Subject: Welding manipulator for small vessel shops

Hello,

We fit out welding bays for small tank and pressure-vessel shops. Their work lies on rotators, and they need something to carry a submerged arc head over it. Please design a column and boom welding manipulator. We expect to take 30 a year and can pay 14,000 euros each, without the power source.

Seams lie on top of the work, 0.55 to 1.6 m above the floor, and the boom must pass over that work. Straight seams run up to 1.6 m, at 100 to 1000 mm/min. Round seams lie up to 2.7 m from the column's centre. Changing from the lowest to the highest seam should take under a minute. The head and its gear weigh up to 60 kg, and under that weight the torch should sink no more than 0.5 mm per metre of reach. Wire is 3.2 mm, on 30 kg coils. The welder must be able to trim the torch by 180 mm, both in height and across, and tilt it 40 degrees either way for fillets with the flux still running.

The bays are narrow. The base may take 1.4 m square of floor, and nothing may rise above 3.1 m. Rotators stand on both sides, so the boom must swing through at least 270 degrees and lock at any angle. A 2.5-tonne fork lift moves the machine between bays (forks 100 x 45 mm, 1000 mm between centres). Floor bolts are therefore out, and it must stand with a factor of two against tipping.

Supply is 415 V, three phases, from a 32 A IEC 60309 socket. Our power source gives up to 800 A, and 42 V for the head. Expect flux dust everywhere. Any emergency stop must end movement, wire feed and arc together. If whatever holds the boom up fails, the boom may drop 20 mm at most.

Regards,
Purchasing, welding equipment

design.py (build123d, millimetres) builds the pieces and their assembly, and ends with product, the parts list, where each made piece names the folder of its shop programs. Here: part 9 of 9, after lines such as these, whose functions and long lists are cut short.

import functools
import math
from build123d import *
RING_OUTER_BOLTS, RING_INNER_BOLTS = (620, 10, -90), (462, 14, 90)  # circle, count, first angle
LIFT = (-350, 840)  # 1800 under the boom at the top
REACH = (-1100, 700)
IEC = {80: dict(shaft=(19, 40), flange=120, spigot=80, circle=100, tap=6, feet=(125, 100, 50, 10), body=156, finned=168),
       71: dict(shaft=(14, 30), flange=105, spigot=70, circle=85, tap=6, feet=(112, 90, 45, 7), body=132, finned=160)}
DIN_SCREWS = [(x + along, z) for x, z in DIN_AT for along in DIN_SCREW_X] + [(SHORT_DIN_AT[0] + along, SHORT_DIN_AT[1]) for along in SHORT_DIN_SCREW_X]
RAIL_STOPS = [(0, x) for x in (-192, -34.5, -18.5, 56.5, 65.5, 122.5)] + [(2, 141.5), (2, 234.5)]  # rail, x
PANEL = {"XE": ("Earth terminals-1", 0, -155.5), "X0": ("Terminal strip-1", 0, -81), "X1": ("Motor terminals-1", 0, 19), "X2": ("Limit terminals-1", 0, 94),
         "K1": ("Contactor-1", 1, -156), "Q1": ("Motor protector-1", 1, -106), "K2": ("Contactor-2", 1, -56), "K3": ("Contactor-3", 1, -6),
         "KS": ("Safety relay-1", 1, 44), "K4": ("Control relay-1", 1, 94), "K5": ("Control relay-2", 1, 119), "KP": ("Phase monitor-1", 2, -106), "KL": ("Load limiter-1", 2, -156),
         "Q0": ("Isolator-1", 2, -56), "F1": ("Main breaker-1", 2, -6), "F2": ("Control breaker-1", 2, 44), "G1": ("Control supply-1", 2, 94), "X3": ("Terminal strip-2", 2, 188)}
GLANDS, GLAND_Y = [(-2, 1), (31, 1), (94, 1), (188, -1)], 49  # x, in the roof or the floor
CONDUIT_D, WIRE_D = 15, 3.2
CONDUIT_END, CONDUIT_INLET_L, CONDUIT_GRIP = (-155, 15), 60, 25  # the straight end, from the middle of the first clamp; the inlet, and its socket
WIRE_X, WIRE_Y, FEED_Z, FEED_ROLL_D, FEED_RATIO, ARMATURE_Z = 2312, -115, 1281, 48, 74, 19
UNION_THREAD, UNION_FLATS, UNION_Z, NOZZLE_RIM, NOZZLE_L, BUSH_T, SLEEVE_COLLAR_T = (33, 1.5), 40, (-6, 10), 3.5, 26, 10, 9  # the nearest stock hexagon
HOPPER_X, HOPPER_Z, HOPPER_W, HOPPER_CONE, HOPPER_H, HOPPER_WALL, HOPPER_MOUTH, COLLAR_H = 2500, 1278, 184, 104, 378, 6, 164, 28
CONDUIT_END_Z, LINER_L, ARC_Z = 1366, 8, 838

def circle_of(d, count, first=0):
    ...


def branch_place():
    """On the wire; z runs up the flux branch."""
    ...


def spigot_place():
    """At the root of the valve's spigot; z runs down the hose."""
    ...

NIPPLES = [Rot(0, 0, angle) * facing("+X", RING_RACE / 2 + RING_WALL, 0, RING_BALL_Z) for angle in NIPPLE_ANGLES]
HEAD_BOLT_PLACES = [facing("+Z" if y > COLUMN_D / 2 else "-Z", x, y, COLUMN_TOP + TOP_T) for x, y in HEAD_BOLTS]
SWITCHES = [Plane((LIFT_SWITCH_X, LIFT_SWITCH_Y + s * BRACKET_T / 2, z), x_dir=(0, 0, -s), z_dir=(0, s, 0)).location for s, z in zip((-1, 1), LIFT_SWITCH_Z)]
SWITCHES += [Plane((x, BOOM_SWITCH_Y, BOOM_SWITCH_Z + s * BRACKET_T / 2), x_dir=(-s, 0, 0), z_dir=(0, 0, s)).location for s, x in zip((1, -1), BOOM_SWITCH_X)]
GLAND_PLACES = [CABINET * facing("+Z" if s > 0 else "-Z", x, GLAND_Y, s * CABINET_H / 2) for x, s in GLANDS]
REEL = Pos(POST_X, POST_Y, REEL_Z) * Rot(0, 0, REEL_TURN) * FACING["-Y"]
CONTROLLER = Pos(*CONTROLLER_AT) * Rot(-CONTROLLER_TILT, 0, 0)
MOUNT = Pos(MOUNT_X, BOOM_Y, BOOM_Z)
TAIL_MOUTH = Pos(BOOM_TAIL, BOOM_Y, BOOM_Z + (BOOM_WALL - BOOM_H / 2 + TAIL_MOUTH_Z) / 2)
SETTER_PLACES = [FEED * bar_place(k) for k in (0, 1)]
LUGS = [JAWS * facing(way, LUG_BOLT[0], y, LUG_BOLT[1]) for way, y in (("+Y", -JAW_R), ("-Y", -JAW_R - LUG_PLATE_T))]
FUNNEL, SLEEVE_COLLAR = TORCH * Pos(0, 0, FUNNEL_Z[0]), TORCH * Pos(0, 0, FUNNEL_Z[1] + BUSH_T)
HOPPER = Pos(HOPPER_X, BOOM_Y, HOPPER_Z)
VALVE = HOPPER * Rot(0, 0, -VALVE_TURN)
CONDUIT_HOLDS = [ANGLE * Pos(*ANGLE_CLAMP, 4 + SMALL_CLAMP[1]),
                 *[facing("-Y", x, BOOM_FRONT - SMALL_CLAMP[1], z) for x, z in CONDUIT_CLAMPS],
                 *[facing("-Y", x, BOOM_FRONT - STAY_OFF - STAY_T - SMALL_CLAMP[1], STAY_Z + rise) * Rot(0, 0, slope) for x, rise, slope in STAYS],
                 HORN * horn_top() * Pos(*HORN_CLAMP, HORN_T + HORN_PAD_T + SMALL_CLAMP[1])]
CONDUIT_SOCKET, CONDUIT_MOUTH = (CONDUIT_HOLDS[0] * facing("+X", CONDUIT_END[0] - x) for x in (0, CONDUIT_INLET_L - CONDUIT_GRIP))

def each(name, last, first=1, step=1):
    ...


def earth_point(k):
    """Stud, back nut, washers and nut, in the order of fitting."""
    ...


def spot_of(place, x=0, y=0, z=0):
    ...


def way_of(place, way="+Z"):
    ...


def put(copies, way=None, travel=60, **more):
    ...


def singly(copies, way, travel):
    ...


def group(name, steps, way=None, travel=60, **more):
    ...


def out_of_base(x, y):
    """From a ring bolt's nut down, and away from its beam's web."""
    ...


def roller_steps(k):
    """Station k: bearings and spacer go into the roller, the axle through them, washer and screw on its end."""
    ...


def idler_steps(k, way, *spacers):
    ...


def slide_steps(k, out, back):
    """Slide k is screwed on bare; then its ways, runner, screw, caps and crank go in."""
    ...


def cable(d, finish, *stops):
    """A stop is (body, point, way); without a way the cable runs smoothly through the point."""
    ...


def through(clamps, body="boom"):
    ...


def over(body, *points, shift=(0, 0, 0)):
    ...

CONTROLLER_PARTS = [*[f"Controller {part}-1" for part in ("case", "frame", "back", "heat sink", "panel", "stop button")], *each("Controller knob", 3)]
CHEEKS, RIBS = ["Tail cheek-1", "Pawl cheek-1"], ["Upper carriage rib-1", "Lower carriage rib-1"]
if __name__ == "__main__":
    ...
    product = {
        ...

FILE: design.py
        "cables": [
            cable(WIRE_D, "copper", ("boom", spot_of(REEL, -60, -182, 92), (0.9, 0.15, -0.45)), ("boom", spot_of(CONDUIT_MOUTH), "+X"), ("boom", spot_of(CONDUIT_HOLDS[0], CONDUIT_END[1]), "+X")),
            cable(CONDUIT_D - 1, "black rubber", ("boom", spot_of(CONDUIT_HOLDS[0], CONDUIT_END[1]), "+X"), *through(CONDUIT_HOLDS[1:2]), ("boom", (0, -272, 1088), "+X"), *through(CONDUIT_HOLDS[2:5]),
                  ("boom", (1800, -275, 1640), (1, 0.2, 0.3)), ("head", (2040, -190, 1672), (1, 0.5, -0.05)),
                  *through(CONDUIT_HOLDS[5:], "head"), ("head", (WIRE_X, WIRE_Y, CONDUIT_END_Z), "-Z")),
            cable(WIRE_D, "copper", ("head", (WIRE_X, WIRE_Y, CONDUIT_END_Z)), ("head", (WIRE_X, WIRE_Y, ARC_Z))),
            cable(9, "steel", ("head", (WIRE_X, WIRE_Y, CONDUIT_END_Z)), ("head", (WIRE_X, WIRE_Y, CONDUIT_END_Z - LINER_L))),  # the conduit's liner
            # The power source's own bundle, which trails over the floor and climbs in its sleeve to the boom's tail
            cable(40, "#c08a12 plastic", ("boom", spot_of(TAIL_MOUTH), "-X"), *over("boom", (-1225, -215, 1008), (-1275, -210, 950), (-1325, -200, 860), (-1345, -185, 740)), *over("base", (-1315, -135, 340), (-1345, -110, 130))),
            *[cable(19, "black rubber", *over("base", (-1338, -115, 180), (-1360, -85, 70), (-1420, -35, 14), (-1510, -25, 12), (-1640, 60, 12), shift=(7 * s, 7 * s, 0))) for s in (-1, 1)],
        ],
        "order": [
            put("Bearer beam-1"), put(each("Trimmer beam", 2), "+X", 100), put("Bearer beam-2", "+X", 100),
            put("Main beam-1", "-Y", 100), put(each("Cross beam", 2), "+Y", 100), put("Rear main beam-1", "+Y", 100), put(each("Foot pad", 4), "-Z"), put("Deck-1", "+Z"),
            put("Ring seat-1", "+Z"), *[put(f"Outer ring nut-{k}", path=out_of_base(*spot)) for k, spot in enumerate(circle_of(*RING_OUTER_BOLTS), 1)],
            put(each("Clamp post", 3), "+Z"), put(each("Clamp heel", 3), "+Z"), put(each("Fork tube", 2), "+Z"), *singly(earth_point(1), "+Y", 30), put(each("Jaw pin", 6), "+Z"),
            put("Slew dog seat-1", "+Z"), *singly(each("Slew dog stop", 2), "+Z", 60), put("Slew dog-1", "+Z"), put("Shoulder pin-4", "+Z"),
            put(each("Levelling screw", 2), path=[[0, 0, 30], [0, -80, 0]]), put(each("Levelling screw", 4, 3), path=[[0, 0, 30], [0, 80, 0]]),
            *group("column", [
                put("Column-1"), put("Column rail-1", "-X"), put("Column rail-2", "+X"), *singly(each("Safety rack", 2), "+X", 60), put("Column flange-1", "-Z"), put("Slew striker-1", "-Z"), put("Column cap-1", "+Z"),
                put("Front lifting lug-1", "-Y"), put(["Rear lifting lug-1", "Chain tray-1"], "+Y", 100), put(each("Cabinet bar", 3), "+Y"), put("Tray gusset-1", "-X"), put("Tray shelf-1", "+Z"),
                *singly(earth_point(2), "+Y", 30), put(each("Tie bridge", 2), "+X", 20), put("Tie bridge-3", "-X", 20), put("Tie mount-14", "+Y", 20),
                *group("slewing ring", [put(["Slewing inner ring-1", "Slewing outer ring-1"]), put(each("Outer ring bolt", 10), "+Z", 70),
                                        *[put(f"Grease nipple-{k}", way_of(at), 10) for k, at in enumerate(NIPPLES, 1)]], "-Z"),
                put(each("Inner ring washer", 14), "-Z"), put(each("Inner ring bolt", 14), "-Z"),
            ], "+Z", 120),
            put(["Earth brush holder-1", "Earth brush-1"], "-Z", 80),
            put(each("Clamp jaw", 3), "+Z"),
            *[step for k in (1, 2, 3) for step in group(f"slew clamp {k}", [
                put(f"Clamp screw-{k}"), put(f"Tommy bar-{k}", "+X", 120), put(f"Tommy bar nut-{2 * k - 1}", "-X"), put(f"Tommy bar nut-{2 * k}", "+X")], "+Z")],
            *[step for k, way in ((5, "-X"), (6, "+X"), (7, "+X"), (8, "-X")) for step in group(f"roller {k}", roller_steps(k), way)],
            *group("carriage", [
                put("Carriage plate-1"), put([*each("Boom roller boss", 4), *RIBS], "-Y"),
                put([*CHEEKS, "Spring block-1", *each("Anchor spring seat", 2), "Lift switch bracket-1", "Boom switch shelf-1", "Motor steady-1"], "+Y"), put(each("Tie mount", 8, 5), "+Y"),
                put([*each("Loom clip", 4), "Lead clip-1"], "+Y"), put(each("Clip screw", 5), "+Y"),
                *group("pawl", [put("Pawl-1"), put("Pawl tooth-1", "+Y")], path=[[0, 20, 0], [-100, 0, 0], [0, 200, 0]]),
                put("Pawl spring-1", "+Y"), put("Chain anchor-1", "+Y"), put(each("Anchor spring", 2), "+Y"), put(each("Anchor guide screw", 2), "+Z", 200), put(each("Shoulder pin", 3), "+Y"),
                put(each("Hexagon nut", 6, 5), path=[[0, 0, -13], [0, 60, 0]]),
                put(["Slack switch-1", "Slack switch plunger-1"], "+Y"), put(each("Slack switch screw", 2), "+Y"),
            ], "-Y", 240),
            put(each("Axle washer", 8, 5), "-Y"), put(each("Axle bolt", 8, 5), "-Y"),
            *[step for k in (1, 2, 3, 4) for step in group(f"roller {k}", roller_steps(k), "-Y", 70)],
            put(each("Axle washer", 4), "+Y", 300), put(each("Axle bolt", 4), "+Y", 300),
            *group("stop foot", [put("Stop foot plate-1"), put("Stop foot lug-1", "-Z"), put("Stop foot-1", "-Z"), put(each("Foot lug screw", 2), "-X"), put(each("Foot rest screw", 2), "-Z")], "-Z"),
            put(each("Stop foot bolt", 2), "-Z"),
            put(each("Limit cam", 2) + each("End stop", 2), "+X"), put(each("Cam screw", 4) + each("End stop screw", 4), "+X"),
            *group("counterweight", [put("Counterweight-1"), *[put(each("Guide pad", 4 * k, 4 * k - 3), way) for k, way in enumerate(("+X", "+Y", "-X", "-Y"), 1)],
                                     put("Weight hanger-1", "+Z"), put(each("Hanger bolt", 2), "+Z", 65), put("Chain bolt-2", "+X", 45), put("Chain bolt nut-2", "-X")], "+Z", 1100),
            *group("lift drive", [
                put("Head plate-1"), *group("motor shelf", [put("Motor shelf-1"), put("Shelf gusset-1", "-Z")], "+Z"), put("Bearing riser-1", "+Z"),
                *group("lift gearbox", [
                    put(["Lift gearbox-1", *each("Lift gearbox plug", 2), "Lift gearbox cover-1", *each("Lift gearbox seal", 2), "Lift worm wheel-1", "Lift worm-1", "Lift first stage-1", "Lift input pinion-1"]),
                    put(each("Lift gearbox nut", 2), "-X", 30), put(each("Gearbox nut plate", 2), "+X", 30),
                    *group("sprocket shaft", [put("Sprocket shaft-1"), put(["Lift key-1", "Sprocket key-1"], "+Z"), put("Sprocket-1", "+X", 180), put("Sprocket set screw-1", "+Z")], "+X", 170),
                    put(["Pillow block-1", "Pillow block insert-1"], "+X", 70), put("Insert set screw-1", "+Z"), put("Insert set screw-2", "+Y", 120), put("Shaft washer-1", "-X"), put("Shaft end screw-1", "-X"),
                ], "+Z", 250),
                put(each("Lift gearbox screw", 2), "-Z"),
                put(["Lift motor-1", "Lift motor shaft-1"], "+Y"), *[put(f"Motor bolt-{k}", path=[[0, -25, 0], [-3 * x, 0, z]]) for k, (x, z) in enumerate(circle_of(IEC[80]["circle"], 4, 45), 1)],
                put(each("Hexagon nut", 2), "+X", 30), put(each("Hexagon nut", 4, 3), "-X", 30), put(each("Shelf bolt", 4), "-Z", 30),
                put("Sprocket hood-1", "+Z", 260), put(each("Pillow block bolt", 2), "+Z"),
            ], "+Z"),
            put(each("Lift gearbox bolt", 2), path=[[0, 0, -70], [0, -100, 0]]),
            *[step for k, at in enumerate(HEAD_BOLT_PLACES, 1) for step in (
                *singly([f"Head plate washer-{2 * k - 1}", f"Head plate bolt-{k}"], way_of(at), 70), *singly([f"Head plate washer-{2 * k}", f"Head plate nut-{k}"], way_of(at, "-Z"), 21))],
            put("Lift chain-1", in_place="threaded"), put("Chain bolt-1", "+X", 45), put("Chain bolt nut-1", "-X"),
            put(["Hatch cover-1", "Parking block-1"], "+Y"), put([*each("Hatch screw", 4), "Transit washer-1"], "+Y"), put("Transit bolt-1", "+Y"),
            *group("boom", [
                put("Boom-1"), put("Upper boom rail-1", "+Z"), put("Lower boom rail-1", "-Z"), put("Tail cap-1", "-X"), put("Nose plate-1", "+X"),
                put(["Rack-1", *each("Limit cam", 4, 3)], "+Y"), put(each("Rack screw", 10) + each("Cam screw", 8, 5), "+Y"),
            ], "+X", 1850),
            put(each("End stop", 4, 3), "+Y"), put(each("End stop screw", 8, 5), "+Y"),
            *group("cable clamp", [put("Cable clamp base-1"), put("Cable clamp cap-1", "-Y")], path=[[0, -2, 0], [0, 0, -2], [-80, 0, 0]]), put(each("Cable clamp screw", 2), "+Y", 70), put("Tail grommet-1", "-X"), put("Exit grommet-1", "-Y"),
            put(["Limit switch-1", "Limit switch plunger-1"], path=[[0, -5, 0], [55, 0, 0], [0, 0, 90], [200, 0, 0]]), put(each("Limit switch screw", 2), path=[[0, -50, 0], [70, 0, 0], [0, 0, 200]]),
            *[step for k, way in enumerate(("+Y", "+Z", "-Z"), 2) for step in (
                put([f"Limit switch-{k}", f"Limit switch plunger-{k}"], "+Y", 120), put(each("Limit switch screw", 2 * k, 2 * k - 1), way))],
            *[put(each(f"Limit switch {name}", 2 * k, 2 * k - 1), way_of(at, "-Z"), 15) for name in ("washer", "nut") for k, at in enumerate(SWITCHES, 1)],
            *group("boom drive", [
                put(["Boom gearbox-1", "Boom worm wheel-1", "Boom worm-1", "Boom first stage-1", "Boom input pinion-1"]), put("Adjuster plate-1", "-Y"), put(each("Boom gearbox screw", 4), "-Y"),
                *group("pinion shaft", [put("Pinion shaft-1"), put("Pinion key-1", "+Z")], "-Y", 150), put("Shaft washer-2", "+Y"), put("Shaft end screw-2", "+Y"),
                put(["Boom motor-1", "Rating plate-1", "Boom motor shaft-1"], "+Z"), *[put(f"Motor bolt-{k + 4}", path=[[0, 0, -22], [x, y, 0]]) for k, (x, y) in enumerate(circle_of(300, 4, 135), 1)],
                put("Steady nut bar-1", "-Y", 30), put("Steady nut bar-2", "+Y", 30),
            ], "+Y", 300),
            put(each("Adjuster washer", 3), "+Y", 10), put(each("Adjuster bolt", 3), "+Y", 35), put(each("Steady washer", 4), "+X", 10), put(each("Steady bolt", 4), "+X", 35),
            *group("chain carrier", [put("Chain carrier-1"), *singly(earth_point(3), "+X", 30)], "-X"),
            put(each("Carrier bolt", 2), "-X"), put("Junction box-1", "-X"), put(each("Junction box screw", 2), path=[[20, 0, 0], [0, 0, -250]]),
            put(["Cable chain-1", "Cable chain end-1"], in_place="threaded"), put(each("Cable chain screw", 4), path=[[-80, 0, 0], [0, 200, 0]]), put("Tray side guide-1", "-Y", 20), put(each("Side guide bolt", 2), "-Y", 20),
            *group("cabinet", [
                put("Cabinet-1"), put(each("Hinge pin leaf", 2), "-X"), put("Lock keeper-1", "+Y"), put("Pendant holster-1", "+X"), put("Mains inlet-1", "-Z"), put(each("Inlet screw", 4), path=[[0, 0, 30], [0, 150, 0]]),
                *[step for k, at in enumerate(GLAND_PLACES, 1) for step in (put(f"Cable gland-{k}", way_of(at)), put(f"Gland nut-{k}", path=[[0, 0, -30 * GLANDS[k - 1][1]], [0, 150, 0]]))],
                put("Lead hook-1", "-Z"), *singly(earth_point(6) + earth_point(7), "-Z", 30),
                put("Interlock socket-1", "-Z"), put("Interlock socket nut-1", path=[[0, 0, 30], [0, 150, 0]]), put("Interlock plug-1", "-Z"),
            ], "+Y"),
            put(each("Mounting spacer", 4), "+Y", 200),
            *group("mounting plate", [
                put("Mounting plate-1"), put([*each("DIN rail", 3), "Short DIN rail-1", "Boom inverter-1"], "+Y"), put([*each("Panel screw", len(DIN_SCREWS)), *each("Inverter screw", 2)], "+Y"),
                put([*[copy for copy, *_ in PANEL.values()], "Isolator shaft-1", *each("Rail stop", len(RAIL_STOPS))], "+Y"), put(each("Wiring duct", 3), "+Y"), put("Upright duct-1", "+Y", 90), put(each("Panel screw", 16, 9), "+Y", 90),
            ], path=[[0, 10, 0], [-9, 0, 0], [0, 200, 0]]),
            put(each("Cabinet bolt", 4), "+Y", 200), put(each("Hexagon nut", 10, 7), path=[[0, -40, 0], [-50, 0, 0], [0, -250, 0]]), put("Door seal-1", "+Y"),
            *singly([*earth_point(4), "Tie mount-1"], "+X", 30),
            put("Pendant-1", "+Z"), put("Lift terminal lid-1", "+Z"), put(["Boom terminal lid-1", "Junction box lid-1"], "-X"), put(each("Duct cover", 3), "+Y", 120), put("Duct cover-4", "+Y", 120),
            *group("door", [
                put("Cabinet door-1"), put(each("Hinge socket leaf", 2), "-X"), put(["Door lock-1", "Door lock spindle-1"], "+Y"), put("Door lock nut-1", "-Y"), put("Door lock tongue-1", "-Y"), put("Tongue screw-1", "-Y"),
                put(["Isolator handle-1", "Power lamp-1", "Reset button-1", "Emergency stop-1"], "+Y"), put(["Door coupling-1", "Lamp holder-1", "Reset contacts-1", "Emergency stop contacts-1"], "-Y"),
                *singly(earth_point(5), "-Y", 30), put(each("Tie mount", 4, 2), "-Y"),
            ], "+Z", 30, aside={"Isolator shaft-1": [0, -15, 0]}),
            *group("reel post", [put("Reel post plate-1"), put("Reel post-1", "-Y")], "-Y"), put(each("Reel post washer", 4), "-Y"), put(each("Reel post bolt", 4), "-Y"),
            put(["Hub spindle-1", "Brake hub-1"], "+Z", 450), put(each("Hub set screw", 2), way_of(REEL, "-Z")), put("Reel post cap-1", "+X", 15), put("Reel post cap-2", "+Z", 15),
            put("Reel body-1", way_of(REEL), 170), put("Hub latch-1", way_of(REEL)), put(["Wire coil-1", "Coil basket-1"], way_of(REEL), 170), put("Reel cheek-1", way_of(REEL)), put(each("Reel wing nut", 2), way_of(REEL)),
            put(["Conduit angle-1", *each("Stay spacer", 2)], "-Y"), put(["Short conduit stay-1", "Tall conduit stay-1"], "-Y"), put([*each("Conduit angle bolt", 2), *each("Stay bolt", 4)], "-Y"),
            put(each("Arm clamp half", 3, 1, 2), "-Y"), *group("controller arm", [put("Controller arm-1"), put("Arm collar-1", "-Z", 80), put("Cradle web-1", "+Z"), put("Cradle plate-1", "+Z")], "-Y"),
            put(each("Arm clamp half", 4, 2, 2), "-Y"), put(each("Arm clamp screw", 4), "-Y"), put("Arm cap-1", "-Z", 15), put("Arm cap-2", "-Y", 15),
            put(CONTROLLER_PARTS, way_of(CONTROLLER)), put(each("Controller screw", 4), way_of(CONTROLLER, "-Z"), 20),
            put("Head mount-1", "+X"), put(each("Head mount washer", 4), "+X"), put(each("Head mount bolt", 4), "+X"), put(each("Insulator", 4), "+X"), put(each("Insulator bolt", 4), "-X"),
            *slide_steps(1, "+Z", "-Z"), *slide_steps(2, "-Y", "+Y"),
            put("Swivel base-1", "+X"), put([*each("Swivel base screw", 4), "Swivel stop pin-1"], "+X"),
            *group("feed motor", [put(["Feed motor-1", *each("Brush cover", 2), "Feed motor armature-1", "Feed shaft-1"]), *group("swivel neck", [put("Swivel neck-1"), put("Swivel ring-1", "+X"), put(each("Swivel bolt", 4), "+X")], "-X"), put(each("Swivel neck screw", 4), "-X")], "+X"),
            *group("conduit horn", [put("Horn web-1"), put("Horn rib-1", "+Y")], "+Y"), put(each("Horn washer", 2), "+Y"), put(each("Horn bolt", 2), "+Y"), put("Horn pad-1", "+Z"),
            *[put(f"Conduit clamp half-{2 * k - 1}", way_of(at), 30) for k, at in enumerate(CONDUIT_HOLDS, 1)], *group("conduit", [put("Conduit end-1"), put("Conduit inlet-1", "-X", 30)], "+Z", 20),
            *[step for k, at in enumerate(CONDUIT_HOLDS, 1) for step in (put(f"Conduit clamp half-{2 * k}", way_of(at), 30), put(each("Conduit clamp screw", 2 * k, 2 * k - 1), way_of(at), 45))],
            *group("wire feed", [
                put("Feed body-1"), put("Feed body bolt-1", "-Z", 105), put("Current plate-1", "+Y"), put("Contact block-1", "+Y"), put(each("Contact block screw", 4), "-Y"),
                *[step for k, lever, spacer in ((1, "Pressure lever-1", "Short idler spacer"), (2, "Straightening lever-1", "Long idler spacer")) for step in group(f"lever {k}", [
                    put(lever), *idler_steps(k, "-X", *each(spacer, 2)), put([f"Idler pin-{k}", f"Pivot sleeve-{k}"], "+Y")], "+Y")],
                put([*each("Pivot bolt", 2), "Short idler spacer-3"], "+Y"), put("Long idler spacer-3", "+Y"), *idler_steps(3, "+Y"), *singly(["Idler washer-1", "Idler screw-1"], "+Y", 60),
                *[put(f"{name}-{k}", way_of(at, "+X")) for k, at in enumerate(SETTER_PLACES, 1) for name in ("Setter bar", "Setter bar screw")],
                *group("pressure screw", [put("Pressure screw-1"), *singly(["Pressure spring-1", "Pressure button-1"], way_of(SETTER_PLACES[0], "-X"), 25)], way_of(SETTER_PLACES[0], "+X")),
                put("Setting knob-1", way_of(SETTER_PLACES[0], "+X")), *singly(["Setting screw-1", "Setting knob-2"], way_of(SETTER_PLACES[1], "+X"), 60),
                *[put([f"Welding cable lug-{k}", f"Lug sleeve-{k}"], way_of(at)) for k, at in enumerate(LUGS, 1)], *singly(["Lug washer-1", "Lug bolt-1"], "+Y", 60), put("Lug nut-1", "-Y"),
            ], "+Y", 80),
            put("Feed body nut-1", "+Z"), put("Feed roll-1", "+Y"), put("Feed guard-1", "+Y"), put(each("Feed guard screw", 2), "+Z"), put("Feed roll knob-1", "+Y"),
            *group("contact tube", [put("Contact tube-1"), put("Contact sleeve-1", "+Z", 80), put("Contact tip-1", "-Z")], "+Y"),
            put("Contact cap-1", "+Y"), put(each("Contact cap washer", 2), "+Y"), put(each("Contact cap screw", 2), "+Y"), put("Torch collar-1", "-Z", 270),
            *group("laser", [put("Laser arm-1"), put("Laser pointer-1", "-Z", 80)], "-Z", 250), *singly(["Laser arm washer-1", "Laser arm screw-1"], "+Y", 60), *singly(["Laser arm washer-2", "Laser arm nut-1"], "-Y", 60),
            put("Pointer block-1", "-Z", 230), put("Pointer block screw-1", "-Y"), put("Pointer bar-1", "+Y"), put(each("Pointer bar screw", 2), "+Y"),
            *group("pointer", [put("Pointer spring-1"), put("Seam pointer-1", "-Z", 30)], "-Z", 30), put("Pointer screw-1", "-X"),
            *group("flux sleeve", [put("Flux sleeve-1"), put("Flux branch-1", "-Y"), *singly(["Sleeve bush-1", "Sleeve collar-1"], "+Z", 60), *singly(["Flux nozzle-1", "Union nut-1"], "-Z", 60)], "-Z", 170),
            put("Sleeve screw-1", "+Y"),
            *group("hopper bracket", [put("Hopper angle-1"), *singly(["Hopper disc-1", "Hopper rail-1"], "+X", 60), put(each("Hopper angle screw", 2), "+X")], "+Z"), put(each("Hopper foot screw", 2), "+Z", 30),
            *group("hopper", [put("Flux hopper-1"), put(["Flux valve-1", "Flux valve seal-1", "Flux valve flap-1"], "-Z"), put("Hopper shoe-1", "-X"), put(each("Hopper screw", 4), "-X")], "+Z", 220),
            put("Hopper lid-1", "+Z"), put("Hose ferrule-1", way_of(VALVE * spigot_place()), 25), put("Hose clip-1", way_of(branch_place()), 25), put("Flux hose-1", in_place="threaded"),
            put(each("Tie mount", 13, 10), "-X", 20), put("Tie mount-9", "-Y", 20), put(each("Controller plug", 6), way_of(CONTROLLER, "+Y"), 15), put("Laser plug-1", "+Z", 15),
        ],
        "show": [
            {"move": {f"slew clamp {k}": 180 for k in (1, 2, 3)}, "seconds": 0.5},
            {"move": {"slew": -25, "lift": 620}, "seconds": 2},
            {"move": {"reach": 600, **{f"slew clamp {k}": 0 for k in (1, 2, 3)}}, "seconds": 1},
            {"move": {"lift": 0, "height crank": 1440, "cross crank": 1440, "flux flap": 90}, "seconds": 1.5},
            {"move": {"reach": -700, "wire feed": 1440, "reel": 180, "idler 1": -2030, "idler 2": -2030, "idler 3": 2030}, "seconds": 3, "steady": True},
        ],
        "spec": {
            "grams": 1500000,
            "size": [None, None, 2600], "volts": 415, "watts": 1400,
            "work": [{"drive": "lift", "by": "motor", "out": "lift", "travel": LIFT[1] - LIFT[0], "newtons": 4500, "rated": 6700},  # the whole pull: unbalanced weight, 125% load, friction
                     {"drive": "reach", "by": "motor", "out": "reach", "travel": REACH[1] - REACH[0], "newtons": 500, "rated": 1500}],
            "loads": [{"on": "Head mount-1", "newtons": 690, "way": [0, 0, -1], "at": spot_of(MOUNT)}],
            "flows": [{"of": "welding flux", "bar": 0, "in": spot_of(HOPPER, z=HOPPER_CONE), "out": spot_of(FUNNEL, 5, 0, 3 - NOZZLE_L), "open": {"flux flap": 90}, "shut": {"flux flap": 0}, "bore": 6}],
            "mates": [["Sprocket shaft-1", "keyed shaft 42"], ["Pinion shaft-1", "keyed shaft 25"], ["Bearing riser-1", "UCP 208 frame"], ["Adjuster plate-1", "worm box 063 drive"],
                      ["Lift motor-1", "IEC 80 B14 motor"], ["Lift first stage-1", "IEC 80 B14 input"], ["Boom motor-1", "IEC 71 B14 motor"], ["Flux hopper-1", "G1 port", spot_of(HOPPER), [0, 0, -1]]],
        },
    }
